**Folding six-rotor crop-spraying drone**

**Who and why**
- Rental firms lend it to farmers by the day. Users differ, landings are rough, and rinsing is hasty.
- One person unfolds it beside the field. The depot repairs it between hires.

**Goals**
- Volume: 3,000 a year.
- Payload: 24 kg, for the 16 litre tank module with its pump and battery.
- Take-off mass: 45 kg at most.
- Full throttle at nominal battery voltage lifts at least 1.5 times the take-off weight. With one motor dead, there is still lift enough to come down under power.
- One battery empties a full tank at full flow.
- Spray: 0.8 to 2 litres a minute, up to 5 bar.

**Size**
- Open: 2.6 m at most across the blade tips.
- Folded: within 1.2 m square and 650 mm high, without tools. Arms stay put when it is carried.
- Spray tips stand at least 130 mm above the ground.

**Must fit**
- Battery: 12 cells, 44.4 V, 22 Ah.
- Tank module: four mounting points, 378 mm apart across and 156 mm fore and aft, 231 mm above the ground. Each has two M5 bolts running fore and aft, 14 mm apart on a line leaning 20° from upright.
- Pump: 8 mm hose, 12 V at 5 A. The tank's flow meter needs 5 V.

**Use**
- Spray mist, fertiliser, mud and rinsing with water.
- Landings at 2 g with a full tank.
- Drives and nozzles are changed with hand tools, without glue.

**Cost**
- US$1,900 ex works, without tank module and battery.

**Maker**
- A farm-drone builder with its own assembly and test hall. It buys from machining, sheet-metal, electronics, composites, plastics, rubber and foundry suppliers.

---

**What the brief demands of each rotor**

At 45 kg the aircraft weighs 441 N, so each rotor carries 74 N in hover. I size each for 147 N at full throttle. That force bends the arm, the fold and the arm's root. A 2 g landing puts 45 × 9.81 × 2 / 4 = 221 N on each leg.

**Decisions**

1. **Propeller and motor.** I take 686 mm propellers on a bought motor of 100 rpm/V, rated for 30 A steady.
   - At 0.095 N m per ampere that is 2.85 N m. Full thrust takes 5.5 N m, so hover at 45 kg takes 5.5 × 74/147 = 2.8 N m. That leaves some 3% on an estimated torque, so the motor's heat in hover must be measured before release.
   - A 762 mm propeller needs about a ninth more torque for the same lift, 3.1 N m, and overheats this motor.
   - A 610 mm one needs 4,400 × (686/610)² = 5,560 rpm for 147 N. Even a freshly charged pack at 50.4 V gives only 5,040 rpm at no load.
   - Neighbouring rotors stand about 819 mm apart, which leaves 133 mm between discs. They turn in opposite directions, so the torques cancel.

2. **Arms fold sideways.** The pivot stands 437 mm from the rotor, and the arms lie 465 mm above the ground.
   - Folded down, a 96 mm pod would reach 485 mm below the pivot, into the ground. Folded up, it would stand 950 mm high, against the 650 mm allowed.
   - Swung sideways by 117 to 120°, each arm rests on its neighbour's horn. The blades fold in over the arm.

3. **A threaded sleeve locks the fold.** Thrust bends the joint with 147 × 0.404 = 59 N m.
   - An over-centre latch would put this on one hook and a small pin. The M52 × 2 sleeve draws two flat, machined faces together round most of the joint; only the strap to the pin interrupts them.
   - It takes seven turns, then slides on freely, 39.5 mm in all. The eye floats by 0.1 mm on the 8 mm pin, so the faces, not the pin, set the arm's line.
   - A barb snaps over a stud on the neighbour's horn and holds the folded arm.

4. **Arm tubes of aluminium, not phenolic laminate.** The cost aim spoke for the laminate, but it proves too weak. Carbon-fibre tubes are far stiffer, but there are twelve in each aircraft.
   - The tube is 40 mm outside and 37 mm inside. At the root clamp it bears 147 × 649 / 1,683 mm³ = 57 MPa, where such laminate breaks at roughly 100 MPa. The cross holes raise the stress locally, so a loaded arm is to be tested. Midway in the clamp the tube bears half as much, but a hole's edge takes about three times that: 57 / 2 × 3 = 86 MPa. In laminate this would leave a factor of 1.2, where aircraft are built for 1.5, and a broken arm drops the aircraft. The tubes are therefore 6061-T6, which yields at some 240 MPa: a factor of 240 / 86 = 2.8, for about 0.9 kg more. At the hinge screw's hole it is at least 2.1, with at most 147 × 437 / 1,683 × 3 = 115 MPa.
   - Laminate would also flex ten times as much, which the check takes up.

5. **One moulded tub, closed by a canopy.** Two plates on spacers would be cheaper to start, but would leave the electrics open to spray. At 3,000 a year a mould for glass-filled nylon pays.
   - Each arm lies in saddles under a clamp with screws 62 mm apart. Thrust lifts the outer pair with 147 × 716/62 = 1.7 kN, so these are M5 and the inner pair M4.
   - The 2.5 mm deck ties the six roots together and carries the avionics.

6. **Speed controllers sit in the pods.** In the closed body they would heat each other, and three phase leads would have to cross every fold. In the pod, two AWG12 power leads and a signal pair come out along the arm.
   - The transistors lie on silicone pads against the die-cast base. The controller is potted.
   - Vanes under the bell draw air through four floor slots, which also drain water. A sealed motor would keep mist out but lose this cooling.
   - Two sealed 6001 bearings carry the shaft.

7. **The lead needs slack at the fold.** The pivot lies 51 mm from the middle of the tube's mouth, so folding parts the middles of the two mouths by up to 89 mm. The lead cuts the corner along the rims nearest the pivot, which stand only some 73 mm apart for it. A loose helix in the outer tube has about 87 mm to spare. Grommets grip the lead at both ends.

8. **Blades pivot on steel bolts.** At 4,400 rpm a blade of about 65 g, centred 0.17 m out, pulls 0.065 × 0.17 × 461² = 2.3 kN. With its grip that makes about 2.8 kN. Each grip turns on a hardened 6 mm shank held in two aluminium plates.

9. **A nozzle hangs under each pod from a silicone boot.** A rigid rod would break when a user drags it over a crate. Here 15 mm of boot bends. Six tips at 0.13 to 0.34 litres a minute give 0.78 to 2.04.

10. **Liquid stays in unbroken hoses.** The manifold sits outside the tail. Six 4 mm hoses run through the body without a joint, so no fitting can leak beside the power board.

11. **Legs follow the tank's bolts.** They lean by 20° and carry four sliding clamps, so the tank hangs between them without a frame of its own. Aluminium skids on foam pads join each pair.

12. **No fuse in the drives.** A blown fuse would take away a rotor's lift. Each controller cuts its bridge at 73 A instead. Pump, avionics and lamps have fuses.

**Making**

- *Injection-moulded PA6-GF30:* shell, belly cover, root clamps, sleeves, leg sockets, tank clamps, tees, drop rods and blades. They need draft and even walls; bores that must be parallel are drilled afterwards.
- *Moulded PA6 and ASA:* clips and horns, which must flex; canopy and camera bar.
- *Die-cast A380:* hinge halves, motor bases, carriers and bells. Seats, faces, holes and threads are machined afterwards.
- *Aluminium 6061-T6:* laser-cut hub plates, turned cores and rings, grips milled from an extrusion, sawn arm tubes, legs and skids.
- *Phenolic laminate:* routed deck and equipment plate.
- *Steel:* cold-headed pivot and blade bolts, ground shafts.
- *Bought:* motor parts, bearings, nozzles, fittings, avionics, lamps and fasteners.

**Assembly and service**

1. Melt the inserts into the shell. Fit manifold, battery inlet and camera, then the belly cover with its power board.
2. Screw on the two landing-gear sides.
3. Build each arm: bond the tubes into the hinge halves, pin the fold, and add sleeve and clips. Screw on the finished pod.
4. Push the arms through the shell's wall into their saddles; fit the rods and lay the hoses, then add clamps and deck, and tighten.
5. Connect the arms' power leads, fit the avionics and connect theirs, close the canopy, and fit the propellers last.

A pod comes off its tube once its hose is pulled from the fitting and four screws are out. Its lead ends in the potted controller, so it is unplugged and cut from its tie under the canopy, freed from the slit grommet at the fold and drawn out through the arm. A nozzle unscrews from its rod. A broken tube is bonded in, so it is changed with its hinge half.

**Check against the brief**

- Payload 24 kg: 59 N on each tank clamp, if the weight is centred. In flight that bends the leg with 59 N × 34 mm / 375 mm³ = 5 MPa. Met for the legs; the clamps' grip is to be tested.
- Take-off mass 45 kg: the pieces and wire add up to some 18 kg, and 18 + 24 = 42 kg. Met, to be weighed.
- Lift 1.5 times: the full 147 N needs a pack at 48 V. At 44.4 V it falls to about 147 × (44.4/48)² = 126 N a rotor, or 756 N. That is 1.7 times the weight at 45 kg. Met.
- One motor dead: with its opposite throttled back, four rotors give 504 N against 441 N. Lift met for a short descent, since at 110 N each motor draws 43 A against 30 A steady; control, especially of heading, to be tested.
- One battery for a tank: hover at about 39 kg takes some 112 A, so at 45 kg it takes 112 × (45/39)^1.5 = 139 A. Eight minutes at 2 litres a minute then use at most 18.5 of 22 Ah. Met in hover, to be tested in flight.
- Spray flow: met within rounding at the tips, 0.78 to 2.04 litres a minute. The longest hoses lose some 0.14 bar, which leaves 2.04 × √(4.86/5) = 2.01; the drip valves' loss is still to be measured. Pressure: the rod's thinnest wall bears about 2 MPa at 5 bar, and the fittings are rated for 10 bar. Met, if the hose is bought for the same pressure.
- Open 2.6 m: 1,648 + 686 = 2,334 mm. Met.
- Folded, within 1.2 m square and 650 mm: about 1.1 by 1.0 m, 546 mm high. Met, without tools, but the arms must be folded in the right order.
- Arms stay put when carried: not met; some 16 N at the pod should free one. Pod, propeller and rod weigh some 1.5 kg, or 15 N, so on its side the aircraft sheds an arm at a jolt. The catch must be made stronger, or a strap added.
- Spray tips, at least 130 mm up: about 161 mm, with the arms' droop. Met.
- Battery (inlet for 60 V, 200 A), tank bolts (378 by 156 mm, 231 mm up, pairs 14 mm apart), pump hose (8 mm) and supplies (12 V 6 A, and 5 V): met, but the tank socket is rated for 5 A and leaves the pump no margin. A socket with a higher rating must replace it.
- 2 g landing: a leg bears (221 N × 134 mm - 118 N × 34 mm) / 375 mm³ = 68 MPa at its socket, if the skids slide freely and all four legs share the load. In a touchdown on one skid first it bears (442 N × 134 mm - 118 N × 34 mm) / 375 mm³ = 147 MPa. That would break laminate, at 100 MPa, so the legs are 6061-T6 tube as well, which yields at some 240 MPa; to be tested.
- Mist and rinsing: to be tested. The belly slots drain the well but let mist in, so the power board's supplier is to coat both its faces with acrylic lacquer and mask only the contacts; this isn't in the model yet. The motors stay vented.
- Fertiliser and mud: not shown. Pods are bare A380 and blade bolts zinc-plated, so their coatings must be chosen by a corrosion test, and mud tried in the sleeves' threads and the pods' slots.
- Changes without glue: met for nozzles, pods and propellers. With threadlocker on its hub screws, a propeller moved to another pod would need a fresh dose. They have a dry locking patch instead, and are new each time.
- US$1,900: not costed; suppliers' prices for 3,000 a year must be added up first. Aluminium tubes, moulded nylon, die castings and six equal arms serve it.

The weakest point is arm stiffness. In laminate, at 7 GPa, the tip would rise by some 55 mm at full thrust. Aluminium tubes, at 69 GPa, cut the rise to about 55 × 7 / 69 = 6 mm, plus what the nylon sleeve and saddles give. That may still trouble the flight controller, so it needs early flight tests. Carbon tubes of the same size would fit if the tests fail, but most of their fibres must run lengthwise: woven ones are hardly stiffer than aluminium.

design.py (build123d, millimetres) builds the pieces and their assembly, and ends with product, the parts list, where each made piece names the folder of its shop programs. Its other words: bodies: what moves as one, the first standing still; joins: how the copies of a body hold; joints: a tree, each at 0 in the pose drawn; stops: copies that meet at the end of a range; followers: pushed along until they touch; order: each copy with the way it comes from, and how far; show: about six seconds of the product at work; limbs: a latch, tab or flap that bends as part of its piece; carries: the load of its use; yearly: how many are made in a year; spec: the ratings, loads, sizes and flows of such a product; drives: what moves each axis; tools: tool points with their payload; balances: it walks, flies, swims or balances; harnesses: wires and cables with their ends, holds and runs, cut to length. Part 1 of 4:

FILE: design.py
"""Six-rotor folding crop sprayer, 16 litre class: the aircraft with its tank, pump and battery taken off."""
import math

from build123d import *


# Aircraft. The nose points to -y. Heights count from the arms' axes, lengths along an arm from the centre.
ARMS = (0, 60, 120, 180, 240, 300)
REACH = 814
CORNER_STEP = 10  # the four corner arms start so much further out: 1648 between their rotors
ARM_Z = 465
DRAFT, RIB_DRAFT, CAST_DRAFT = 1, 0.6, 2
LEAD_IN = 0.5
GLUE_PLAY = 0.1
M2_5, M3, M4, M5, M6 = 2.5, 3, 4, 5, 6
M2_5_FREE, M3_FREE, M4_FREE, M5_FREE = 2.7, 3.4, 4.5, 5.5
TAPPING_PILOT, TAPPING_BOSS, CLINCH_HOLE = 2.4, 7, 4.2

# Body shell
BELLY_Z, RIM_Z, WALL, SIDE_WALL, BELLY_CHAMFER = -41, 24, 3, 2.4, 3
FLOOR_Z = BELLY_Z + WALL
SIDE_FACE, CORNER_FACE, TAIL_FACE = 180, 195, 183
SHOULDER_X, WAIST, SIDE_HALF = 134, (160, 72), 40
NOSE_Y = -CORNER_FACE / math.sin(math.radians(60))
ARM_HOLE = 41
NOSE_SLOTS, NOSE_SLOT_PITCH, NOSE_SLOT_W, NOSE_SLOT_TOP, NOSE_SLOT_REACH = 13, 11.5, 4.5, -25, 15
WELL_D = 138
RIB_T, RIB_H, SADDLE_T, SADDLE_PITCH, SADDLE_Z, STOP_Z = 2.2, 5, 3, 8, -0.2, -16
M4_INSERT_D, M4_INSERT_L, M4_POST_D, FOOT_BOSS_D = 5.6, 8, 10.5, 9.5  # the hole for a heat-set insert of 6.3
M5_INSERT_D, M5_INSERT_L, M5_POST_D = 6.4, 9.5, 12  # the hole for a heat-set insert of 7.1
CANOPY_POST_D, M3_INSERT_D, M3_INSERT_L, POST_CORE_L, STANDOFF_L = 8, 4, 6, 36, 25
BELLY_HOSE_X, BELLY_HOSE_HOLE, LANE_Z, TAIL_HOSE_X, TAIL_HOSE_HOLE = 168.5, 5.5, -26, (48, 57, 66), 7
MANIFOLD, MANIFOLD_Z, MANIFOLD_PITCH, MANIFOLD_SCREW_X, MANIFOLD_EAR_T = (30, 28, 15), -22, 9, 20, 2.5  # outside the tail
MANIFOLD_PORT_OUT, FEED_D, FEED_L, FEED_HOSE_D = 9, 14, 14, 8
INLET_W, INLET_H, INLET_DEPTH, INLET_FLANGE, INLET_SCREW_X, INLET_Z = 34, 16, 18, (54, 22, 3), 22, 5  # battery inlet
TANK_SOCKET_X, TANK_SOCKET_D, TANK_SOCKET_DEPTH, TANK_SOCKET_FRONT = 47, 16, 12, 11.5  # GX16

# Belly cover
COVER_D, COVER_H, COVER_WALL = 170, 5, 2.5
COVER_SLOT_R, COVER_SLOT = 63.5, (27, 5)
COVER_SCREW_R, COVER_SCREW_ANGLES, COVER_BOSS_Z = 77, (30, 150, 210, 330), -32
POWER_BOARD_D, POWER_BOARD_T, POWER_BOARD_Z, POWER_BOARD_SCREW_R = 132, 2, -37, 58
MOTOR_SOCKET_R, OUTLET_R, LAMP_SOCKET_Y = 52, 44, -56
TERMINAL_X, TERMINAL_Y, TERMINAL_W, TERMINAL_H, TERMINAL_HOLE, CABLE_LUG_T = 12, 26, 13, 8, 9, 1.5  # battery terminals
TERMINAL_TOP = POWER_BOARD_Z + POWER_BOARD_T + TERMINAL_H

# Canopy. A facet: the way it falls, its distance and height there, its slope.
CANOPY_Z, CANOPY_WALL, CANOPY_LEAN, CROWN_Z, SPINE_H = 25.2, 2, 4, 76, 5
FACETS = [(0, 180, 38, 32), (23, 181, 37, 35), (-23, 181, 37, 35), (-55, 189, 49, 30), (-90, 225, 45, 24),
          (60, 195, 38, 30), (90, 183, 38, 30), (0, 150, 55, 9), (-70, 170, 58, 10), (70, 150, 57, 10)]
SPINE, SPINE_Z, SPINE_LEAN = [(14, -186), (74, -20), (52, 138)], 45, 40
CANOPY_SCREWS = [(52, -182, 50), (138, -102, 39), (138, 102, 39), (32, 172, 37)]  # x, y and seat
CANOPY_SEAT_D, SEAL_WASHER_T = 7.5, 0.5
GASKET_T, GASKET_LIP_T, GASKET_LIP_H = 1.5, 1.2, 3  # squeezed to 1.2

# Camera bar
BAR_FACE_Y, BAR_WALL, BAR_SWEEP = -240, 2.2, 27
BAR_OUTLINE = [(32, -17), (40, -15), (70, -15), (70, 13), (41, 13), (32, 20)]
BAR_CENTRE_HALF, BAR_END_R, BAR_EDGE_R = 28, 12, 1.5
BAR_SCREW_X, BAR_SCREW_Z, BAR_SCREW_SINK = 17, 11, 3
LAMP_X, LAMP_Z, LAMP_D, LAMP_BEZEL_D, LAMP_L, LAMP_LEAD_HOLE = 50, -1, 17, 19, 12, 9
LENS_D, LENS_L, LENS_MOUTH_D = 14, 15, 19
CAMERA_W, CAMERA_L, CAMERA_Y = 19, 20, -222
ADAPTER_W, ADAPTER_H, ADAPTER_BACK_Y = 52, 34, -200

# Arm roots, deck and avionics
CLAMP_X, CLAMP_T, CLAMP_W, CLAMP_H, CLAMP_SCREW_Y = (98, 160), 10, 63, 24, 26.5  # full thrust lifts the outer pair of screws with 1.7 kN
CLAMP_WALL, CLAMP_TAB_Z, KEY_X, KEY_D, KEY_L, KEY_TOP = 2.5, -7, sum(CLAMP_X) / 2, 12, 6, 26.3
HOOK_X, HOOK_Z, HOOK_W = 83, 9, 8
DECK_T, DECK_MARGIN, DECK_OPENING, TIE_X, TIE_Y = 2.5, 3, 150, 6, 94.5
DECK_FINGER_X, DECK_WINDOW_X, DECK_WINDOW = 146, (KEY_X - 20, KEY_X + 20), (18, 32)
DECK_TOP = CLAMP_H + DECK_T
TRAY_W, TRAY_L, TRAY_T, TRAY_SCREW = 92, 180, 2, (38, 80)
TRAY_SLOT, TRAY_SLOT_Y = (50, 5), (-62, -50, 50, 62)
DAMPER_T = 3
CONTROLLER, POWER_MODULE, BUS_HUB, RADIO, REGULATOR = (54, 74, 16), (28, 40, 12), (30, 44, 12), (44, 52, 20), (34, 47, 24)
RECEIVER_D, RECEIVER_H = 52, 14
MODULE_R, REGULATOR_SCREW_Y, REGULATOR_EAR_T = 121, 29, 2
MODULE_ANGLES = {"Pump regulator": 30, "Radio": 90, "Power module": 150, "Bus hub": 210, "Satellite receiver": 270}
PORT_Z, PORT_H, PORT_DEPTH = 7, 4.4, 3  # JST GH sockets
CONTROLLER_PORTS = {"motor 1": (0, 0, 3), "motor 2": (0, 12, 3), "motor 3": (180, -12, 3), "motor 4": (180, 0, 3),
                    "motor 5": (180, 12, 3), "motor 6": (0, -12, 3), "pump": (0, 26, 3), "board": (0, -26, 4),
                    "power": (180, -26, 4), "bus": (180, 26, 4), "radio": (90, 0, 4)}  # side, place, pins
HUB_PORT_Y, VIDEO_PORT_Y = 10, 16

# Arms
TUBE_D, TUBE_WALL, TUBE_START = 40, 1.5, 90
COLLAR_D, COLLAR_L, COLLAR_GRIP, COLLAR_RIBS = 58, 14, 1, 44
COLLAR_LIP, COLLAR_RELIEF = (45, 47.5), 2  # only the lip touches the body, below the canopy's edge
CLIP_X, CLIP_W, CLIP_D = (219, 348, 523, 675), 19, 45
CLIP_TAB_T, CLIP_TAB_Z, CLIP_SCREW_Z, SLIT = 11, -42, -36.5, 1
CLIP_NOSE = [(21, -1), (32, -1), (37, 2), (38, 0), (28.2, -5.8), (25.9, -4.2), (21, -4.2)]  # the barb that holds a folded arm; its upturned tip lifts a sagging one
HOSE_D, HOSE_Z, HOSE_EYE = 4, -30.5, 4

# Fold. Its own x counts from the faces that part.
FOLD_X, FOLD_ANGLES = 410, (116.77, 118.46, 120.09) * 2  # each arm folds until it lies against the next arm's horn
PIN_X, PIN_Y, PIN_D, EAR_R = -33, 39, 8, 10
EAR_Z, RING_X = (-10.5, 15.5), (-48, -18.5)
RING_D, FORK_Z, FORK_PLAY, PIN_PRESS, PIN_PLAY, EYE_PLAY = 54, (-4, 8.5), 0.3, 0.03, 0.04, 0.1
LOCK_THREAD, LOCK_PITCH, LOCK_THREAD_L = 52, 2, 14
LIP_L, LIP_D, MOUTH_D, MOUTH_L = 3, 36, 40, 1.2  # the halves meet on flat machined faces, and the eye floats on the pin
GROMMET_GRIP, GROMMET_WALL, GROMMET_L, GROMMET_HOLE, GUIDE_L = 0.4, 1.2, 12, 8.4, 4
EAR_POCKETS, EAR_POCKET_H = [[(-45.5, 24.5), (-39, 24.5), (-43, 33)], [(-37, 25), (-32, 25), (-32, 31.5), (-40.5, 33)]], 2.5
OUTER_HALF_D, OUTER_HALF_WAIST, OUTER_HALF_L, OUTER_COLLAR_D, OUTER_COLLAR_L = 49, 43.6, 58, 47.8, 14
STRAP_X, STRAP_HALF, STRAP_PLAY, SEAT_END_Y, TONGUE_CORE = -30, 15, 0.4, 12, (-28, 28.5)
GRUB_X, DRAG_X, DRAG_BORE, DRAG_CORD, DRAG_GROOVE_W = 47.5, 54, 44.6, 2, 2.6  # O-ring 44.5 x 2 in silicone grease, squeezed by a tenth
SLEEVE_X, SLEEVE_D, SLEEVE_NOSE_X, SLEEVE_NOSE_D, SLEEVE_GROOVES = (-18, 64), 58.5, 50, 50, 36
HORN_X, HORN_W, HORN_SEAT_Y, HORN_WINDOW = -38.5, 20, -30, (13, -5, 13)
HORN_CORE = (-27.5, 12.5)
LEAF_Z, LEAF_T, LEAF_SLIT, LEAF_ROOT, LEAF_TIP = -6, 3, 2, -37, -66  # the horn's top springs
CATCH_X, CATCH_Y, CATCH_D, CATCH_H, CATCH_SLOPE = 17, -62.5, 5.6, 1.5, 35  # the stud that the barb snaps over
HORN = [(-15, 16), (-32, 16), (-35, 11), (-35, LEAF_Z), (LEAF_TIP, LEAF_Z), (LEAF_TIP, -12.5), (-63, -17), (-45, -23), (-12, -21)]
HORN_POCKET = [(-28.7, -7.6), (-33.5, -7.6), (-33.5, -13.3), (-61, -13.3), (-60, -15.4), (-44.5, -20.5), (-23.5, -19)]

# Motor pod, about the rotor's axis
POD_D, POD_BOTTOM, POD_SEAM, POD_TOP, POD_CHAMFER = 96, -24, 16, 40, 4.5
POD_WALL, POD_FLOOR, BELL_GAP = 1.9, 1.8, 1
POD_FLOOR_Z = POD_BOTTOM + POD_FLOOR
SOCKET_D, SOCKET_X, SOCKET_SCREW_X, SOCKET_PAD, SOCKET_PLAY = 45, (-124, -54), (-103, -65), 22.6, 0.1
RIVET_NUT_D, RIVET_NUT_HEAD, RIVET_NUT_L, RIVET_NUT_TOP = 6, 7, 10.5, 19.65  # sunk in the tube, for the socket's screws
CABLE_WAY_D, CABLE_WAY_TOP, LEAD_HOLE_D, LEAD_HOLE_Z = 35, 12, 11, -7
SERVICE_THREAD, SERVICE_PITCH, SERVICE_L, SERVICE_BOSS_D = 20, 1.5, 7, 24
CHIMNEY_BORE, CHIMNEY_D, DRAIN_R, DRAIN_W, DRAIN_ARC = 35.4, 38.4, 14.9, 4.6, 56  # air comes in and water runs out here
ESC_D, ESC_T, ESC_Z, ESC_HOLE, ESC_SCREW_R, ESC_NOTCH = 88, 2, -19, 40, 31, 9
ESC_TOP = ESC_Z + ESC_T
POTTING_Z = ESC_TOP + 3
PHASE_ANGLES, FET_R, FET_ROW, FET_H, PHASE_PAD_R = (270, 0, 90), 27.2, (4.3, 12.9), 0.7, 37
CAPACITOR_AT, CAPACITOR_D = (35.2, 10.4), 10
ESC_LEAD_X, WIRE_PAD, SIGNAL_PAD = -25, (6.2, 3.2), (1.8, 0.9)  # pad and hole
LEAD_PADS = [(3.6, *WIRE_PAD), (-3.6, *WIRE_PAD), (8.6, *SIGNAL_PAD), (11, *SIGNAL_PAD)]
THERMAL_PAD, THERMAL_PAD_T, PEDESTAL_Z = (22, 32.5, -17, 17), 1.5, -20.8  # the transistors squeeze it to 1.1
CARRIER_D, CARRIER_Z, CARRIER_T, CARRIER_SCREW_R, CARRIER_BOSS_D = 91.9, -1, 3, 43.2, 6.5
CARRIER_STEP_D, CARRIER_SEAT_D, SPOKE_W, SPOKE_RIB_R, SPOKE_RIB_H, CARRIER_TAP_L = 40, 92, 13, (16.5, 37.5), 4, 7
BEARING_BORE, BEARING_D, BEARING_W, BEARING_SHOULDER_D, SEAL_LIP_D, SEAL_LIP_T = 12, 28, 8, 26, 16, 0.8  # 6001
WAVE_WASHER_D, WAVE_WASHER_T, WAVE_WASHER_H = 17, 0.2, 0.8  # 1.4 high when free, it preloads the bearings with 25 N
STATOR_D, STATOR_BORE, STATOR_Z, STATOR_L, STATOR_SLOTS, STATOR_SCREW_R, WINDING_H = 81, 36, 8.5, 24, 36, 23, 3.5
MAGNET_RING_D, MAGNET_RING_T, MAGNET_T, MAGNETS, MAGNET_RING_L = 89, 1.4, 2, 42, STATOR_L + 1
MAGNET_SEAT_D, JOURNAL_D, BEARING_SEAT_D = MAGNET_RING_D + 0.04, BEARING_BORE - 0.01, BEARING_D - 0.02  # bonded; g5, so that the shaft draws out; N7
STATOR_TOP = STATOR_Z + STATOR_L
CARRIER_TOP, JOURNAL_END = STATOR_TOP - WAVE_WASHER_H, STATOR_TOP - WAVE_WASHER_H / 2
MAGNET_Z = STATOR_Z - 0.5
BELL_ROOF, BELL_BOSS_D, BELL_NOSE_D = 2, 32, WAVE_WASHER_D
BELL_VENTS, BELL_VENT_R, BELL_VENT_D, VANE_R, VANE_T, VANE_H = 8, 30, 15, (14.5, 27.5), 1.8, 3
SHAFT_HEAD_D, SHAFT_HEAD_T, SHAFT_PRESS, SHAFT_PILOT_L, SHAFT_TAP_L = 15, 2, 0.03, 7, 12
SHAFT_END_Z, SHAFT_BORE, SHAFT_BORE_L, RETAINER_D, RETAINER_T = CARRIER_Z, 8, 34, 16, 3

# Propeller
ROTOR_R, PIVOT_R, HUB_Z = 343, 43, 45  # 27 inches across
PLATE_T, PLATE_W, PLATE_DISC_D, HUB_SCREW_R = 3, 20, 34, 11.5
WASHER_D, WASHER_T, TANG_T = 18, 1, 9
HUB_GAP = TANG_T + 2 * WASHER_T
HUB_H = 2 * PLATE_T + HUB_GAP
PIVOT_D, PIVOT_L = 6, HUB_H - 0.6  # the shank is short, so that the nut sets the friction
PIVOT_NECK_L, PIVOT_THREAD_L, PIVOT_HEAD_D, PIVOT_HEAD_H, PIVOT_KEY = 1, 8.6, 10, 3.5, (4, 2.3)
DOME_H = 5
GRIP_H, GRIP_DROP, GRIP_STEP_X, GRIP_FLOOR_X, GRIP_BOLT_X, GRIP_END_R = 20.5, 3, 11.5, 17, 30, PLATE_W / 2
GRIP_SKEW = 7  # the grip points at the blade's centre of mass, so that the pull doesn't prise the root
LOWER_CHEEK, UPPER_CHEEK, FORK_CORNER_R = 4, 6, 1
FORK_GAP = GRIP_H - LOWER_CHEEK - UPPER_CHEEK
ROOT_T, ROOT_D, ROOT_PARTING, BUTT_PLAY, BUTT_GATE_Y = 5.7, 26, 0.5, 0.2, 9.5
BUSH_D, BUSH_PRESS, BUSH_PLAY, BUSH_FLANGE_D, BUSH_FLANGE_T = 10, 0.1, 0.1, 14, 4.1
BUSH_L = FORK_GAP - BUSH_PLAY
ROOT_Z = GRIP_H - UPPER_CHEEK - BUSH_PLAY - BUSH_FLANGE_T - ROOT_T / 2
BLADE_BOLT_L, BLADE_THREAD_L = LOWER_CHEEK + FORK_GAP - 1, UPPER_CHEEK + 1
# A row of the blade: radius, chord, pitch angle, thickness, how far the leading edge stands ahead of the pivots' line and above the root.
BLADE = [(65, 42, 10, 5.6, 12, 2), (82, 56, 12.3, 5.8, 12, 3.4), (105, 68, 16.3, 5.7, 12, 5.2), (130, 74, 18.7, 4.8, 11.5, 5.5),
         (155, 73, 19, 4.1, 11, 4.9), (195, 63, 16.5, 3.3, 10.5, 3.4), (235, 53, 14, 2.9, 10, 1.5), (275, 43, 12, 2.5, 9.5, -0.7),
         (305, 36, 10.8, 2.2, 9, -2.5), (328, 31.5, 10, 1.9, 8.7, -3.8), (ROTOR_R, 29, 9.5, 1.7, 8.5, -4.7)]
CAMBER, TRAILING_EDGE = 0.035, 0.9

# Drop rod and nozzle
ROD_RING_D, ROD_RING_T, ROD_RING_GAP, STUD_L = 40, 10, 2.5, 13
BOOT_D, BOOT_L, BOOT_GRIP = 28, 41, 0.6  # 15 of its length bend freely between stud and rod
GATE_ROOM = 0.6  # in the boot, over the gate mark on the rod's top
ROD_D, ROD_END, ROD_BORE = 18, -246, 14
ROD_TOP = POD_BOTTOM - ROD_RING_T - BOOT_L + STUD_L
BEAD_D, BEAD_L, CRIMP_AT, CRIMP_W, CRIMP_T = 20, 4, 2, 6, 0.8  # a crimped ring shuts the boot behind each bead
BRANCH_Z, BRANCH_ANGLE, BRANCH_D, BRANCH_L, BRANCH_TAP_L = -102, 45, 11, 31, 14
LINER_D, LINER_START = 8, 13
SPIGOT_THREAD, SPIGOT_PITCH, SPIGOT_L, ROD_FOOT_D, NOZZLE_SEAL_T = 16, 1.5, 10, 21, 1.5  # the seal is squeezed to 1.2
FITTING_L, FITTING_STUD_L = 44, 12
NOZZLE_Z, NOZZLE_THREAD, CAP_Z, TIP_Z = -232, 20, -272, -287
NOZZLE_SEAT = ROD_END - 0.8 * NOZZLE_SEAL_T
VALVE_Z, VALVE_X, VALVE_THREAD = -254, -18, 24
FAN_ANGLE = 90  # between each tip's flat fan and the line of flight

# Landing gear
PAD_D, PAD_L, PAD_GRIP = 42, 220, 0.6
SKID_X, SKID_Z, SKID_D, SKID_WALL, SKID_L = 289, PAD_D / 2 - ARM_Z, 30, 1, 668
PLUG_D, PLUG_T, PLUG_L, PLUG_BAND, PLUG_GRIP = 33, 2, 14, 2.8, 0.8
LEG_Y, LEG_LEAN, LEG_D, LEG_WALL = 78, 20, 20, 1.5
LEG_SPAN = (BELLY_Z - SKID_Z) / math.cos(math.radians(LEG_LEAN))  # along the leg, from the belly to the skid's axis
LEG_X = SKID_X - LEG_SPAN * math.sin(math.radians(LEG_LEAN))
LEG_START, LEG_L = 6, 405
LEG_CORE_D, LEG_LIP_D, LEG_LIP_L = 19.6, 15, 1.5
FOOT = [(-46, -30), (-2, -30), (9, -16), (10, 0), (9, 16), (-7, 62), (-18, 62), (-36, 28), (-54, 12), (-55, 0), (-54, -22)]
FOOT_T, FOOT_WALL, FOOT_SCREWS = 11, 3, [(-44, 4), (-18, -20), (-13, 40)]
LUG_X, LUG_Y, LUG_W, LUG_H, LUG_SCREW_Z = -37, (-26.7, -17), 6.5, 7.5, -4.5
SOCKET_TUBE_D, SOCKET_TUBE_L, SOCKET_SCREW_S = 27, 36, (9, 22)
PINCH_T, PINCH_U, PINCH_REACH = 11, 20.5, 27
TANK_CLAMP_S, TANK_CLAMP_L, TANK_SCREW_S = 197, 46, 7
TANK_LUG_T, TANK_LUG_REACH, TANK_HOLE_U = 4.5, 30, 22
SKID_TEE_D, SKID_TEE_L, SKID_TEE_NECK_D, SKID_TEE_NECK_L = 37, 50, 25.5, 57


# Features and places that many pieces share
UP, DOWN = (0, 0, 1), (0, 0, -1)
STANDING = (Align.CENTER, Align.CENTER, Align.MIN)
CUT = Mode.SUBTRACT


def tan(degrees):
    return math.tan(math.radians(degrees))


def polar(r, degrees):
    return r * math.cos(math.radians(degrees)), r * math.sin(math.radians(degrees))


def both_sides(half):
    """A closed outline from its right half."""
    return list(half) + [(-x, *rest) for x, *rest in reversed(half) if x]


def outline(points, radius=0, inset=0):
    """A sketch through the points, drawn in by inset, with its corners rounded."""
    clockwise = sum((b[0] - a[0]) * (b[1] + a[1]) for a, b in zip(points, points[1:] + points[:1])) > 0
    with BuildSketch() as sketch:
        Polygon(*(points[::-1] if clockwise else points), align=None)
        if inset:
            offset(amount=-inset, kind=Kind.INTERSECTION)
        if radius:
            fillet(sketch.vertices(), radius)
    return sketch.sketch


def oblong(x0, x1, y0, y1, radius=0):
    return outline([(x0, y0), (x1, y0), (x1, y1), (x0, y1)], radius)


def planes(at, way):
    """A plane at one point, or at each point of a list."""
    return [Plane(p, z_dir=way) for p in (at if isinstance(at, list) else [at])]


def level(spots, z):
    return [(x, y, z) for x, y, *_ in spots]


def turned(profile, at=(0, 0, 0), way=UP, mode=Mode.ADD):
    """Revolves a profile of (diameter, length) about the line through at."""
    shape = revolve(Plane.XZ * outline([(d / 2, z) for d, z in profile]), Axis.Z, mode=Mode.PRIVATE)
    add([plane * shape for plane in planes(at, way)], mode=mode)


def boss(at, way, d, length, draft=0, mode=Mode.ADD):
    """A round boss that narrows by its draft; a negative draft widens it."""
    with Locations(*planes(at, way)):
        if draft:
            Cone(d / 2, d / 2 - length * tan(draft), length, align=STANDING, mode=mode)
        else:
            Cylinder(d / 2, length, align=STANDING, mode=mode)


def hole(at, way, d, depth, draft=0):
    boss(at, way, d, depth, draft, CUT)


def drafted(sketch, plane, amount, draft=DRAFT, both=False, mode=Mode.ADD):
    """Extrudes a flat sketch from the plane, narrowing by its draft."""
    shape = extrude(sketch, amount, dir=UP, taper=draft, mode=Mode.PRIVATE)
    add(plane * (shape + shape.mirror(Plane.XY) if both else shape), mode=mode)


def step_out(angle):
    return CORNER_STEP if angle % 180 else 0


def arm_face(angle):
    return CORNER_FACE if angle % 180 else SIDE_FACE


def arm_place(angle):
    return Rot(0, 0, angle) * Pos(step_out(angle), 0, 0)


def point(place, x=0, y=0, z=0):
    return [round(v, 4) for v in (place * Pos(x, y, z)).position]


def heading(place, x=0, y=0, z=0):
    return [round(v, 6) for v in (place * Pos(x, y, z)).position - place.position]


def facing(at, way):
    """The place of a screw, nut or fitting whose z points this way."""
    return Plane(at, z_dir=way).location


def nose_y(x):
    return NOSE_Y + abs(x) * tan(30)


def beside_leg(out, down):
    """The x and z of a point beside a right leg, from where the leg's axis meets the belly."""
    across, along = polar(out, LEG_LEAN), polar(down, LEG_LEAN - 90)
    return across[0] + along[0], across[1] + along[1]


PLAN = both_sides([(0, NOSE_Y), (SHOULDER_X, nose_y(SHOULDER_X)), (WAIST[0], -WAIST[1]), (SIDE_FACE, -SIDE_HALF),
                   (SIDE_FACE, SIDE_HALF), WAIST, (SHOULDER_X, -nose_y(SHOULDER_X)), ((-NOSE_Y - TAIL_FACE) / tan(30), TAIL_FACE)])
LEGS = [(side, y) for side in (1, -1) for y in (-LEG_Y, LEG_Y)]
LEG_WAY = (math.sin(math.radians(LEG_LEAN)), 0, -math.cos(math.radians(LEG_LEAN)))
FOOT_HOLES = [(side * (LEG_X + x), leg_y + y) for side, leg_y in LEGS for x, y in FOOT_SCREWS]
CLAMP_HOLES = [tuple(point(arm_place(a), x, y)[:2]) for a in ARMS for x in CLAMP_X for y in (-CLAMP_SCREW_Y, CLAMP_SCREW_Y)]
INNER_CLAMP_HOLES, OUTER_CLAMP_HOLES = ([spot for n, spot in enumerate(CLAMP_HOLES) if n // 2 % 2 == station] for station in (0, 1))
KEY_HOLES = [tuple(point(arm_place(a), KEY_X)[:2]) for a in ARMS]
TIE_HOLES = [(-TIE_X, TIE_Y), (TIE_X, TIE_Y)]
TRAY_HOLES = [(x, y) for x in (-TRAY_SCREW[0], TRAY_SCREW[0]) for y in (-TRAY_SCREW[1], TRAY_SCREW[1])]
REGULATOR_HOLES = [tuple(point(Rot(0, 0, MODULE_ANGLES["Pump regulator"]), MODULE_R, y)[:2]) for y in (-REGULATOR_SCREW_Y, REGULATOR_SCREW_Y)]
COVER_HOLES = [polar(COVER_SCREW_R, a) for a in COVER_SCREW_ANGLES]
POWER_BOARD_HOLES = [polar(POWER_BOARD_SCREW_R, a) for a in COVER_SCREW_ANGLES]
CARRIER_ANGLES = (45, 135, 225, 315)
CARRIER_HOLES = [polar(CARRIER_SCREW_R, a) for a in CARRIER_ANGLES]
STATOR_HOLES = [polar(STATOR_SCREW_R, a) for a in CARRIER_ANGLES]
ESC_HOLES = [polar(ESC_SCREW_R, a) for a in CARRIER_ANGLES]
PHASE_HOLES = [polar(PHASE_PAD_R, a) for a in PHASE_ANGLES]
TERMINAL_HOLES = [(-TERMINAL_X, TERMINAL_Y), (TERMINAL_X, TERMINAL_Y)]
HUB_HOLES = [polar(HUB_SCREW_R, a) for a in CARRIER_ANGLES]
NOSE_SLOT_X = [(k - NOSE_SLOTS // 2) * NOSE_SLOT_PITCH for k in range(NOSE_SLOTS)]
LAMP_PLACES = [facing((side * LAMP_X, BAR_FACE_Y + (LAMP_X - BAR_CENTRE_HALF) * tan(BAR_SWEEP), LAMP_Z), (*polar(1, side * BAR_SWEEP - 90), 0))
               for side in (1, -1)]
LAMP_LEAD_X = 37
BRANCH_WAY = (-math.sin(math.radians(BRANCH_ANGLE)), 0, math.cos(math.radians(BRANCH_ANGLE)))
INNER_TUBE_L = FOLD_X - LIP_L - TUBE_START
OUTER_TUBE_L = REACH + SOCKET_X[1] - FOLD_X - LIP_L
TONGUE_Z = sum(FORK_Z) / 2
SOCKET_WAYS = (UP, (0, 1, 0))


# Body
def plan(z, inset=0):
    """The body's outline at this height."""
    return Plane.XY.offset(z) * outline(PLAN, inset=inset - z * tan(DRAFT))


def hull(wall=0, top=RIM_Z):
    """The outside of the body, or the room inside its wall."""
    low, edge = BELLY_Z + wall * WALL / SIDE_WALL, BELLY_CHAMFER - wall / 2
    return loft([plan(low, wall + edge), plan(low + edge, wall), plan(top, wall)], ruled=True, mode=Mode.PRIVATE)


def insert_post(d, insert_d, insert_l, top):
    """The profile of a cored post that stands on the floor and takes a heat-set insert."""
    core, foot = insert_d - 0.4, FLOOR_Z - 1
    return [(0, foot), (d + 2 * (top - foot) * tan(RIB_DRAFT), foot), (d, top), (insert_d, top), (insert_d, top - insert_l), (core, top - insert_l),
            (core - 2 * (POST_CORE_L - insert_l) * tan(RIB_DRAFT), top - POST_CORE_L), (0, top - POST_CORE_L)]


def arm_saddle(reach):
    """Three saddles, four posts and a stop for an arm's root, with ribs out to the wall."""
    floor, high = Plane.XY.offset(FLOOR_Z - 1), SADDLE_Z - FLOOR_Z + 1
    (inner, outer), between = CLAMP_X, CLAMP_SCREW_Y - M5_INSERT_D / 2 - 0.5
    with BuildPart() as saddle:
        for x, half in ((inner, between), (inner + SADDLE_PITCH, CLAMP_SCREW_Y), (outer, between)):
            drafted(oblong(x - SADDLE_T / 2, x + SADDLE_T / 2, -half, half), floor, high - 9, RIB_DRAFT)
        drafted(oblong(TUBE_START - 8, inner, -RIB_T / 2, RIB_T / 2), floor, STOP_Z - FLOOR_Z + 1, RIB_DRAFT)
        hole((TUBE_START, 0, 0), (1, 0, 0), TUBE_D, SIDE_FACE)
        for y in (-CLAMP_SCREW_Y, CLAMP_SCREW_Y):
            drafted(oblong(inner + 3.5, outer - 4, y - CLAMP_WALL / 2, y + CLAMP_WALL / 2), floor, CLAMP_TAB_Z - FLOOR_Z, RIB_DRAFT)
            drafted(oblong(WELL_D / 2 - 6, reach, y - RIB_T / 2, y + RIB_T / 2), floor, RIB_H)
            turned(insert_post(M4_POST_D, M4_INSERT_D, M4_INSERT_L, SADDLE_Z), (inner, y, 0))
            turned(insert_post(M5_POST_D, M5_INSERT_D, M5_INSERT_L, SADDLE_Z), (outer, y, 0))
    return saddle.part


def nose_slots(wall=0):
    """The blind slots between the ribs of the nose, or the walls that close them behind."""
    half = NOSE_SLOT_W / 2 + wall
    slot = extrude(oblong(-half, half, -6, NOSE_SLOT_REACH + wall, 1.5 + wall), NOSE_SLOT_TOP + wall - BELLY_Z + 1, taper=2, mode=Mode.PRIVATE)
    return [Pos(x, nose_y(x), BELLY_Z - 1) * slot for x in NOSE_SLOT_X]


def nose_openings():
    """For the camera, the bar's screws and the lamps' leads."""
    with BuildSketch(Plane.XZ.offset(-nose_y(LAMP_X) - 5)) as openings:
        RectangleRounded(CAMERA_W + 2, CAMERA_W + 2, 1)
        with Locations((-BAR_SCREW_X, BAR_SCREW_Z), (BAR_SCREW_X, BAR_SCREW_Z)):
            Circle(M3_FREE / 2)
        with Locations((-LAMP_LEAD_X, LAMP_Z), (LAMP_LEAD_X, LAMP_Z)):
            Circle(LAMP_LEAD_HOLE / 2)
    return openings.sketch


def tail_openings():
    """For the battery inlet, the tank socket, the manifold's screws and the six hoses."""
    with BuildSketch(Plane.XZ.offset(-TAIL_FACE - 1)) as openings:
        with Locations((0, INLET_Z)):
            RectangleRounded(INLET_W + 0.6, INLET_H + 0.6, 3)
        with Locations((TANK_SOCKET_X, INLET_Z)):
            Circle(TANK_SOCKET_D / 2 + 0.15)
        with Locations(*both_sides([(INLET_SCREW_X, INLET_Z), (MANIFOLD_SCREW_X, MANIFOLD_Z)])):
            Circle(M3_FREE / 2)
        with Locations(*both_sides([(x, LANE_Z) for x in TAIL_HOSE_X])):
            Circle(TAIL_HOSE_HOLE / 2)
    return openings.sketch


def arm_opening(angle, length=3 * WALL):
    """The hole for an arm, drawn along x or y by its slide; the collar hides it."""
    way = Vector(*polar(1, 90 * round(angle / 90)), 0)
    wall = Plane((*polar(arm_face(angle) - SIDE_WALL / 2, angle), 0), x_dir=UP, z_dir=(*polar(1, angle), 0))
    with BuildSketch(wall) as opening:
        Ellipse(ARM_HOLE / 2, ARM_HOLE / 2 + 1)
    return extrude(Pos(way * -WALL) * opening.sketch, length, dir=way, mode=Mode.PRIVATE)


LUG_HOLES = [(side * (LEG_X + LUG_X), y + LUG_Y[0], BELLY_Z + LUG_SCREW_Z) for side, y in LEGS]


def make_body_shell(drilled=True):
    arm_holes = [arm_opening(a) for a in ARMS]
    lug = extrude(oblong(-LUG_W / 2, LUG_W / 2, *LUG_Y), LUG_H, taper=DRAFT).mirror(Plane.XY)
    saddles = {step_out(a): arm_saddle(arm_face(a) - step_out(a) - SIDE_WALL) for a in ARMS[:2]}
    with BuildPart() as room:
        add(hull(SIDE_WALL, RIM_Z + 1))
        add(nose_slots(RIB_T), mode=CUT)
        boss(level(both_sides(CANOPY_SCREWS[:1]), FLOOR_Z), UP, CANOPY_POST_D - 2, -FLOOR_Z)
    with BuildPart() as shell:
        add(hull())
        add(room.part, mode=CUT)
        add(nose_slots(), mode=CUT)
        extrude(nose_openings(), 40, mode=CUT)
        extrude(tail_openings(), WALL + 2, mode=CUT)
        add(arm_holes, mode=CUT)
        hole([tuple(point(arm_place(a), BELLY_HOSE_X, 0, BELLY_Z)) for a in ARMS], UP, BELLY_HOSE_HOLE, WALL)
        # lugs and insert bosses for the leg sockets
        add([Pos(side * (LEG_X + LUG_X), y, BELLY_Z) * lug for side, y in LEGS])
        if drilled:
            hole(LUG_HOLES, (0, 1, 0), TAPPING_PILOT, LUG_Y[1] - LUG_Y[0])
        boss(level(FOOT_HOLES, BELLY_Z + M4_INSERT_L + 1), DOWN, M4_POST_D, M4_INSERT_L, -DRAFT)
        turned([(0, 0), (M4_FREE, 0), (M4_FREE, 1), (M4_INSERT_D, 1), (M4_INSERT_D, M4_INSERT_L + 1), (0, M4_INSERT_L + 1)], level(FOOT_HOLES, BELLY_Z), mode=CUT)
        # posts for the canopy, the rim of the well with cups for the belly cover, and the saddles
        turned(insert_post(CANOPY_POST_D, M3_INSERT_D, M3_INSERT_L, CANOPY_Z - STANDOFF_L), level(both_sides(CANOPY_SCREWS), 0))
        boss((0, 0, FLOOR_Z - 1), UP, WELL_D + 2 * WALL, RIB_H + 2, DRAFT)
        boss(level(COVER_HOLES, FLOOR_Z - 1), UP, 2 * TAPPING_BOSS, COVER_BOSS_Z + COVER_WALL - FLOOR_Z + 1, DRAFT)
        hole(level(COVER_HOLES, COVER_BOSS_Z), DOWN, TAPPING_BOSS + 0.4, COVER_BOSS_Z - BELLY_Z, -DRAFT)
        hole(level(COVER_HOLES, COVER_BOSS_Z), UP, M3_FREE, WALL)
        add([arm_place(a) * saddles[step_out(a)] for a in ARMS])
        hole((0, 0, BELLY_Z), UP, WELL_D, 3 * RIB_H, -DRAFT)
    return shell.part


def make_belly_cover():
    """Its rim lies on z = 0."""
    floor = COVER_WALL - COVER_H
    with BuildPart() as cover:
        turned([(0, 0), (COVER_D, 0), (COVER_D, -2), (COVER_D - 0.4, -COVER_H), (0, -COVER_H)])
        fillet(cover.edges().sort_by(Axis.Z)[0], 1.5)
        hole((0, 0, 0), DOWN, COVER_D - 2 * COVER_WALL, -floor, 3)
        for a in (0, 90, 180, 270):
            slot = oblong(COVER_SLOT_R - COVER_SLOT[1] / 2, COVER_SLOT_R + COVER_SLOT[1] / 2, -COVER_SLOT[0] / 2, COVER_SLOT[0] / 2, 1.5)
            drafted(Rot(0, 0, a) * slot, Plane.XY.offset(-COVER_H), COVER_WALL, 3, mode=CUT)
        for spots, top, d, pilot, deep in ((COVER_HOLES, COVER_BOSS_Z - BELLY_Z, TAPPING_BOSS, TAPPING_PILOT, 9),
                                           (POWER_BOARD_HOLES, POWER_BOARD_Z - BELLY_Z, CANOPY_POST_D, M3_INSERT_D, M3_INSERT_L)):
            boss(level(spots, top), DOWN, d, top - floor, -DRAFT)
            hole(level(spots, top), DOWN, pilot, deep)
    return cover.part


def dome(wall=0, lift=0):
    """The canopy's faceted form, or the room inside its wall."""
    foot = CANOPY_Z - bool(wall)
    with BuildPart() as form:
        loft([plan(foot, wall), plan(CROWN_Z + lift - wall, wall + (CROWN_Z + lift - wall - foot) * tan(CANOPY_LEAN + DRAFT))], ruled=True)
        for way, distance, z, slope in FACETS:
            for a in {way % 360, (180 - way) % 360}:
                facet = Plane((*polar(distance, a), z + lift), z_dir=(*polar(tan(slope), a), 1))
                split(bisect_by=facet.offset(-wall), keep=Keep.BOTTOM)
    return form.part


def canopy_form(wall=0):
    with BuildPart() as form:
        foot = outline(both_sides(SPINE), inset=wall * 1.3)
        extrude(Plane.XY.offset(SPINE_Z) * foot, CROWN_Z)
        for edge in foot.edges():
            out = edge.tangent_at(0).cross(Vector(UP))
            out *= math.copysign(1, out.dot(edge.center() - foot.center()))
            split(bisect_by=Plane(edge.center() + (0, 0, SPINE_Z), z_dir=out + (0, 0, tan(SPINE_LEAN))), keep=Keep.BOTTOM)
        add(dome(wall, SPINE_H), mode=Mode.INTERSECT)
        add(dome(wall))
    return form.part


def make_canopy():
    seats = {seat: [s for s in both_sides(CANOPY_SCREWS) if s[2] == seat] for _, _, seat in CANOPY_SCREWS}
    cup = CANOPY_SEAT_D + 2 * CANOPY_WALL
    with BuildPart() as room:
        add(canopy_form(CANOPY_WALL))
        for seat, spots in seats.items():
            turned([(0, CANOPY_Z), (CANOPY_POST_D, CANOPY_Z), (CANOPY_POST_D + 0.6, seat - 4), (cup, seat - 2), (cup + 1, CROWN_Z), (0, CROWN_Z)], level(spots, 0), mode=CUT)
    with BuildPart() as canopy:
        add(canopy_form())
        add(room.part, mode=CUT)
        for seat, spots in seats.items():
            hole(level(spots, seat), UP, CANOPY_SEAT_D, 14, -DRAFT)
            hole(level(spots, CANOPY_Z), UP, M3_FREE, seat - CANOPY_Z, -RIB_DRAFT)
    return canopy.part


def make_canopy_gasket():
    """A flat seal with a lip that stands inside both rims."""
    middle, grow = (RIM_Z + CANOPY_Z) / 2, RIM_Z * tan(DRAFT)
    with BuildPart() as gasket:
        extrude(Plane.XY.offset(middle) * outline(PLAN, inset=0.2 - grow), GASKET_T / 2, both=True)
        extrude(Plane.XY.offset(middle) * outline(PLAN, inset=SIDE_WALL + 0.1 - grow), GASKET_LIP_H, both=True)
        extrude(Plane.XY.offset(middle) * outline(PLAN, inset=SIDE_WALL + 0.1 + GASKET_LIP_T - grow), GASKET_LIP_H, both=True, mode=CUT)
    return gasket.part


def bar_form(wall=0):
    """The camera bar before it is fitted to the nose, or the room inside it."""
    back = nose_y(BAR_OUTLINE[2][0]) + 5
    with BuildSketch() as front:
        add(outline(both_sides(BAR_OUTLINE), inset=wall))
        fillet([v for v in front.vertices() if abs(v.X) > LAMP_X], BAR_END_R - wall)
    with BuildPart() as form:
        drafted(front.sketch, Plane.XZ.offset(-back), back - BAR_FACE_Y - wall)
        for place in LAMP_PLACES:
            split(bisect_by=Plane(place).offset(-wall), keep=Keep.BOTTOM)
    return form.part


def make_camera_bar(drilled=True):
    with BuildPart() as bar:
        add(bar_form())
        front = [f for f in bar.faces() if f.normal_at().Y < -0.5]
        rim = [e for f in front for e in f.edges() if sum(e in g.edges() for g in front) == 1]
        fillet(rim, BAR_EDGE_R)
        add(bar_form(BAR_WALL), mode=CUT)
        for x in (-BAR_SCREW_X, BAR_SCREW_X):
            turned([(0, 1), (9.6, 1), (9.4, BAR_SCREW_SINK + 2), (7.4, BAR_SCREW_SINK + 3), (6.8, 30), (0, 30)], (x, BAR_FACE_Y, BAR_SCREW_Z), (0, 1, 0))
            hole((x, BAR_FACE_Y, BAR_SCREW_Z), (0, 1, 0), 6.6, BAR_SCREW_SINK, 3)
            hole((x, BAR_FACE_Y, BAR_SCREW_Z), (0, 1, 0), M3_FREE - 0.1, 30, -RIB_DRAFT)
        turned([(0, 0), (LENS_MOUTH_D, 0), (LENS_D + 0.6, BAR_WALL - 0.8), (LENS_D + 0.6, BAR_WALL), (0, BAR_WALL)], (0, BAR_FACE_Y, 0), (0, 1, 0), CUT)
        add(hull(), mode=CUT)
        if drilled:
            for place in LAMP_PLACES:
                hole(place.position, heading(place, z=-1), LAMP_D, LAMP_L)
    return bar.part


def make_camera_adapter():
    """Lies inside the nose, holds the camera and takes the bar's screws."""
    front, deep = Plane((0, NOSE_Y, 0), x_dir=(1, 0, 0), z_dir=(0, 1, 0)), ADAPTER_BACK_Y - NOSE_Y
    half = CAMERA_W / 2 + GLUE_PLAY / 2
    with BuildPart() as adapter:
        drafted(oblong(-ADAPTER_W / 2, ADAPTER_W / 2, -ADAPTER_H / 2, ADAPTER_H / 2, 3), front, deep)
        add(hull(SIDE_WALL + BAR_WALL), mode=CUT)
        drafted(oblong(-half - 2.8, half + 2.8, -half - 2.8, half + 2.8, 3), front, deep)
        for x in (-BAR_SCREW_X, BAR_SCREW_X):
            boss((x, ADAPTER_BACK_Y, BAR_SCREW_Z), (0, -1, 0), TAPPING_BOSS, deep, -RIB_DRAFT)
            hole((x, ADAPTER_BACK_Y, BAR_SCREW_Z), (0, -1, 0), TAPPING_PILOT + 0.1, deep, RIB_DRAFT)
        wide = half + deep * tan(RIB_DRAFT)
        drafted(oblong(-wide, wide, -wide, wide, 1), front, deep, RIB_DRAFT, mode=CUT)
        add(hull(SIDE_WALL), mode=Mode.INTERSECT)
    return adapter.part


def make_root_clamp():
    """A cap that four screws draw onto the tube, until it lands on their inserts.
    Its tabs lie between the shell's posts and its key in the deck; the arm's lead is tied to its hook."""
    (inner, outer), side, crown = CLAMP_X, CLAMP_SCREW_Y + CLAMP_WALL / 2, CLAMP_H - CLAMP_WALL
    span, hanging = (inner + CLAMP_T / 2, outer - CLAMP_T / 2), lambda z: Plane((0, 0, z), x_dir=(1, 0, 0), z_dir=DOWN)
    hook = [(HOOK_X - 5, HOOK_Z), (TUBE_START - 0.5, HOOK_Z), (TUBE_START - 0.2, crown), (inner - 3, crown), (inner - 3, CLAMP_H), (HOOK_X + 3.5, CLAMP_H),
            (HOOK_X + 3, HOOK_Z + WALL), (HOOK_X - 2.5, HOOK_Z + WALL), (HOOK_X - 3, HOOK_Z + 5), (HOOK_X - 4.8, HOOK_Z + 5)]
    with BuildPart() as hollow:
        for x in CLAMP_X:
            drafted(oblong(x + CLAMP_WALL - CLAMP_T / 2, x + CLAMP_T / 2 - CLAMP_WALL, M5 - CLAMP_SCREW_Y, CLAMP_SCREW_Y - M5, 1), hanging(CLAMP_H), CLAMP_H - 9, RIB_DRAFT)
        hole((TUBE_START, 0, 0), (1, 0, 0), TUBE_D + 2 * WALL, SIDE_FACE)
    with BuildPart() as clamp:
        extrude(Plane.XZ * outline(hook), HOOK_W, both=True)
        drafted(oblong(0, outer, -HOOK_W / 2, HOOK_W / 2), Plane.XY.offset(HOOK_Z), CLAMP_H, mode=Mode.INTERSECT)
        for x in CLAMP_X:
            drafted(oblong(x - CLAMP_T / 2, x + CLAMP_T / 2, -CLAMP_W / 2, CLAMP_W / 2, 3), Plane.XY, CLAMP_H, RIB_DRAFT)
        drafted(oblong(inner, outer, -side, side), Plane.XY, CLAMP_H, RIB_DRAFT)
        drafted(oblong(*span, CLAMP_WALL - side, side - CLAMP_WALL), Plane.XY, crown, RIB_DRAFT, mode=CUT)
        for y in (-side, side - CLAMP_WALL):
            drafted(oblong(inner + M4_POST_D / 2 + 0.2, outer - M5_POST_D / 2 - 0.2, y, y + CLAMP_WALL), hanging(0), -CLAMP_TAB_Z, RIB_DRAFT)
        boss((KEY_X, 0, crown), UP, KEY_D, KEY_TOP - crown, RIB_DRAFT)
        boss((KEY_X, 0, crown), DOWN, KEY_D, crown + KEY_L - KEY_TOP, DRAFT)
        hole((TUBE_START, 0, 0), (1, 0, 0), TUBE_D, SIDE_FACE)
        add(hollow.part, mode=CUT)
        hole((KEY_X, 0, 0), UP, M4_INSERT_D, KEY_TOP)
        for x, screw in zip(CLAMP_X, (M4, M5)):
            hole([(x, y, 0) for y in (-CLAMP_SCREW_Y, CLAMP_SCREW_Y)], UP, screw + 0.3, CLAMP_H, -RIB_DRAFT)
    return clamp.part


def make_deck():
    """Ties the six arm roots together. Four notches let a driver reach the belly cover's screws."""
    end, half = CLAMP_X[1] + CLAMP_T / 2 + DECK_MARGIN, CLAMP_W / 2 + DECK_MARGIN
    finger = [(DECK_FINGER_X, -half), (end, -half), (end, half), (DECK_FINGER_X, half)]
    with BuildPart() as deck:
        extrude(outline([tuple(point(arm_place(a), *corner)[:2]) for a in ARMS for corner in finger], 8), DECK_T)
        Hole(DECK_OPENING / 2)
        for a in ARMS:
            for x in DECK_WINDOW_X:
                extrude(arm_place(a) * oblong(x - DECK_WINDOW[0] / 2, x + DECK_WINDOW[0] / 2, -DECK_WINDOW[1] / 2, DECK_WINDOW[1] / 2, 5), DECK_T, mode=CUT)
        for spots, d in ((KEY_HOLES + COVER_HOLES, KEY_D + 0.3), (INNER_CLAMP_HOLES + TIE_HOLES, M4_FREE), (OUTER_CLAMP_HOLES, M5_FREE),
                         (TRAY_HOLES + REGULATOR_HOLES, CLINCH_HOLE)):
            with Locations(*spots):
                Hole(d / 2)
    return deck.part


def make_equipment_plate():
    """Bridges the deck's opening."""
    with BuildPart() as plate:
        with BuildSketch():
            RectangleRounded(TRAY_W, TRAY_L, 8)
            with Locations(*[(0, y) for y in TRAY_SLOT_Y]):
                SlotOverall(*TRAY_SLOT, mode=CUT)
        extrude(amount=TRAY_T)
        with Locations(*TRAY_HOLES):
            Hole(M3_FREE / 2)
    return plate.part


def make_damping_pad():
    with BuildPart() as pad:
        with BuildSketch():
            RectangleRounded(CONTROLLER[0] - 4, CONTROLLER[1] - 4, 3)
        extrude(amount=DAMPER_T)
    return pad.part


def make_power_board():
    with BuildPart() as board:
        Cylinder(POWER_BOARD_D / 2, POWER_BOARD_T, align=STANDING)
        with Locations(*POWER_BOARD_HOLES):
            Hole(3.2 / 2)
        with Locations(*TERMINAL_HOLES):
            Hole(TERMINAL_HOLE / 2)
    return board.part


# Arms
INNER_TUBE_HOLES, OUTER_TUBE_HOLES = [x - TUBE_START for x in (KEY_X, FOLD_X + PIN_X)], [GRUB_X - LIP_L]
RIVET_NUT_HOLES = [(REACH + x - FOLD_X - LIP_L, way) for x in SOCKET_SCREW_X for way in SOCKET_WAYS]
CROSS_HOLE_D, RIVET_NUT_SINK_D = 4.2, RIVET_NUT_HEAD + TUBE_D - 2 * RIVET_NUT_TOP


def arm_tube(length, holes, nuts=()):
    sunk = RIVET_NUT_TOP - (RIVET_NUT_HEAD - RIVET_NUT_D) / 2
    with BuildPart() as tube:
        with BuildSketch(Plane.YZ):
            Circle(TUBE_D / 2)
            Circle(TUBE_D / 2 - TUBE_WALL, mode=CUT)
        extrude(amount=length)
        hole([(x, 0, 0) for x in holes], UP, CROSS_HOLE_D, TUBE_D)
        for x, way in nuts:
            turned([(0, 0), (RIVET_NUT_D, 0), (RIVET_NUT_D, sunk), (RIVET_NUT_SINK_D + 2, TUBE_D / 2 + 1), (0, TUBE_D / 2 + 1)], (x, 0, 0), way, CUT)
    return tube.part


def make_inner_tube():
    return arm_tube(INNER_TUBE_L, INNER_TUBE_HOLES)

def make_outer_tube():
    return arm_tube(OUTER_TUBE_L, OUTER_TUBE_HOLES, RIVET_NUT_HOLES)


def make_root_collar():
    """A ribbed seal that grips the tube; the lip on its hollow side lies on the shell."""
    bore, (inner, outer) = TUBE_D - COLLAR_GRIP, COLLAR_LIP
    with BuildPart() as collar:
        turned([(bore, 5), (inner, 0), (outer, 0), (outer + 0.4, COLLAR_L - 3), (COLLAR_D - 5.6, COLLAR_L - 3), (COLLAR_D - 5.2, COLLAR_RELIEF),
                (COLLAR_D, COLLAR_RELIEF), (COLLAR_D - 0.5, COLLAR_L - 2), (COLLAR_D - 4, COLLAR_L), (bore, COLLAR_L)])
        with BuildSketch(Plane.XY.offset(COLLAR_RELIEF + 1)):
            with PolarLocations(COLLAR_D / 2, COLLAR_RIBS):
                Rectangle(2.2, 1.8)
        extrude(amount=COLLAR_L, mode=CUT)
    return collar.part


def make_hose_clip(nose=()):
    """Its eye is oblong, and round once the slit is shut, so that the screw can't pinch the hose."""
    with BuildSketch() as section:
        Circle(CLIP_D / 2)
        add(oblong(-CLIP_TAB_T / 2, CLIP_TAB_T / 2, CLIP_TAB_Z, 0, 1.5))
    with BuildSketch() as eye:
        with Locations((0, HOSE_Z)):
            SlotOverall(HOSE_EYE + SLIT + 0.1, HOSE_EYE)
    with BuildPart() as clip:
        drafted(section.sketch, Plane.YZ, CLIP_W / 2, RIB_DRAFT)
        if nose:
            drafted(outline(nose, 0.5), Plane.YZ, CLIP_W / 2, RIB_DRAFT)
        hole((0, 0, 0), (1, 0, 0), TUBE_D, CLIP_W, -RIB_DRAFT)
        drafted(eye.sketch, Plane.YZ, CLIP_W, -3, mode=CUT)
        drafted(oblong(-SLIT / 2, SLIT / 2, CLIP_TAB_Z - 1, 0), Plane.YZ, CLIP_W, -RIB_DRAFT, mode=CUT)
        mirror(about=Plane.YZ)
        hole((0, CLIP_TAB_T, CLIP_SCREW_Z), (0, -1, 0), M4_FREE + 0.2, 2 * CLIP_TAB_T, RIB_DRAFT)
    return clip.part


def make_stowing_clip():
    """The outermost hose clip, whose barb snaps onto the next arm's horn."""
    return make_hose_clip(CLIP_NOSE)


def fork_gap(far=PIN_Y + 2 * EAR_R):
    """The room between the inner hinge half's ears; it widens by its draft."""
    with BuildPart() as gap:
        for back, floor in ((PIN_X - EAR_R - STRAP_PLAY, STRAP_HALF), (RING_X[0], PIN_Y - EAR_R + 2)):
            slot = outline([(x, z) for x, zs in ((back, FORK_Z), (RING_X[1], FORK_Z[::-1])) for z in zs], inset=(PIN_Y - EAR_R - far) * tan(RIB_DRAFT))
            drafted(slot, Plane.XZ.offset(-far), far - floor, RIB_DRAFT)
    return gap.part


def strap_gap():
    """The room in the inner hinge half in which the outer half's strap lies; it widens by its draft."""
    wide, back = STRAP_HALF + STRAP_PLAY, STRAP_X - STRAP_PLAY
    half = [(wide, back), (wide + (2 - back) * tan(DRAFT), 2)]
    with BuildPart() as gap:
        extrude(Plane.XZ.offset(-5) * outline([(x, z) for z, x in both_sides(half)]), PIN_Y - EAR_R - 6, dir=(0, 1, 0))
    return gap.part


def make_inner_hinge(stock=0):
    """The threaded half of a fold. With stock it is the casting."""
    bore, root, (back, front) = TUBE_D + GLUE_PLAY, LOCK_THREAD - 1.4 * LOCK_PITCH, RING_X
    with BuildSketch() as ear:
        with Locations((PIN_X, PIN_Y)):
            Circle(EAR_R)
        tangent = polar(EAR_R - 0.05, 165)
        add(outline([(back + 0.5, 10), (STRAP_X, 10), (STRAP_X, PIN_Y), (PIN_X + tangent[0], PIN_Y + tangent[1]), (back + 0.5, TUBE_D / 2 + 4)]))
    with BuildPart() as half:
        drafted(ear.sketch, Plane.XY, EAR_Z[1], DRAFT, both=True)
        split(bisect_by=Plane.XY.offset(EAR_Z[0]))
        for pocket in EAR_POCKETS:
            drafted(outline(pocket, 0.8), Plane.XY.offset(EAR_Z[1] - EAR_POCKET_H), EAR_POCKET_H, -3, mode=CUT)
        ring = [(0, back), (RING_D - 2, back), (RING_D, back + 1), (RING_D, front)]
        if stock:
            turned(ring + [(LOCK_THREAD + 2 * stock, front), (LOCK_THREAD + 2 * stock, stock), (0, stock)], way=(1, 0, 0))
            hole((back, 0, 0), (1, 0, 0), bore - stock, -back - LIP_L - stock, 1.4)
            hole((stock, 0, 0), (-1, 0, 0), LIP_D - 3 * stock, 2 * LIP_L, -3)
        else:
            turned(ring + [(root, front), (root, -LOCK_THREAD_L), (LOCK_THREAD, -LOCK_THREAD_L), (LOCK_THREAD, -1.4), (root, 0), (0, 0)], way=(1, 0, 0))
            turned([(0, back), (bore + 2 * LEAD_IN, back), (bore, back + LEAD_IN), (bore, -LIP_L), (LIP_D, -LIP_L), (LIP_D, -MOUTH_L),
                    (MOUTH_D, -MOUTH_L), (MOUTH_D, 0), (0, 0)], way=(1, 0, 0), mode=CUT)
            hole((PIN_X, PIN_Y, EAR_Z[1]), DOWN, PIN_D - PIN_PRESS, EAR_Z[1] - EAR_Z[0])
            hole((PIN_X, 0, 0), UP, M4, RING_D)
            hole((HORN_X + HORN_W / 2, 0, 0), (0, -1, 0), M4, RING_D)
        add([fork_gap(), strap_gap()], mode=CUT)
    return half.part


def tongue_plan():
    """The tongue from the strap round the pin."""
    root, reach = TUBE_D / 2 - PIN_Y, SLEEVE_X[0] - LEAD_IN - PIN_X
    with BuildSketch() as tongue:
        with BuildLine():
            Polyline(polar(EAR_R, 210), (STRAP_X - PIN_X + 1, root - 3), (reach, root - 3), (reach, root + 7), polar(EAR_R, 15))
            CenterArc((0, 0), EAR_R, 15, 195)
        make_face()
    return Pos(PIN_X, PIN_Y) * tongue.sketch
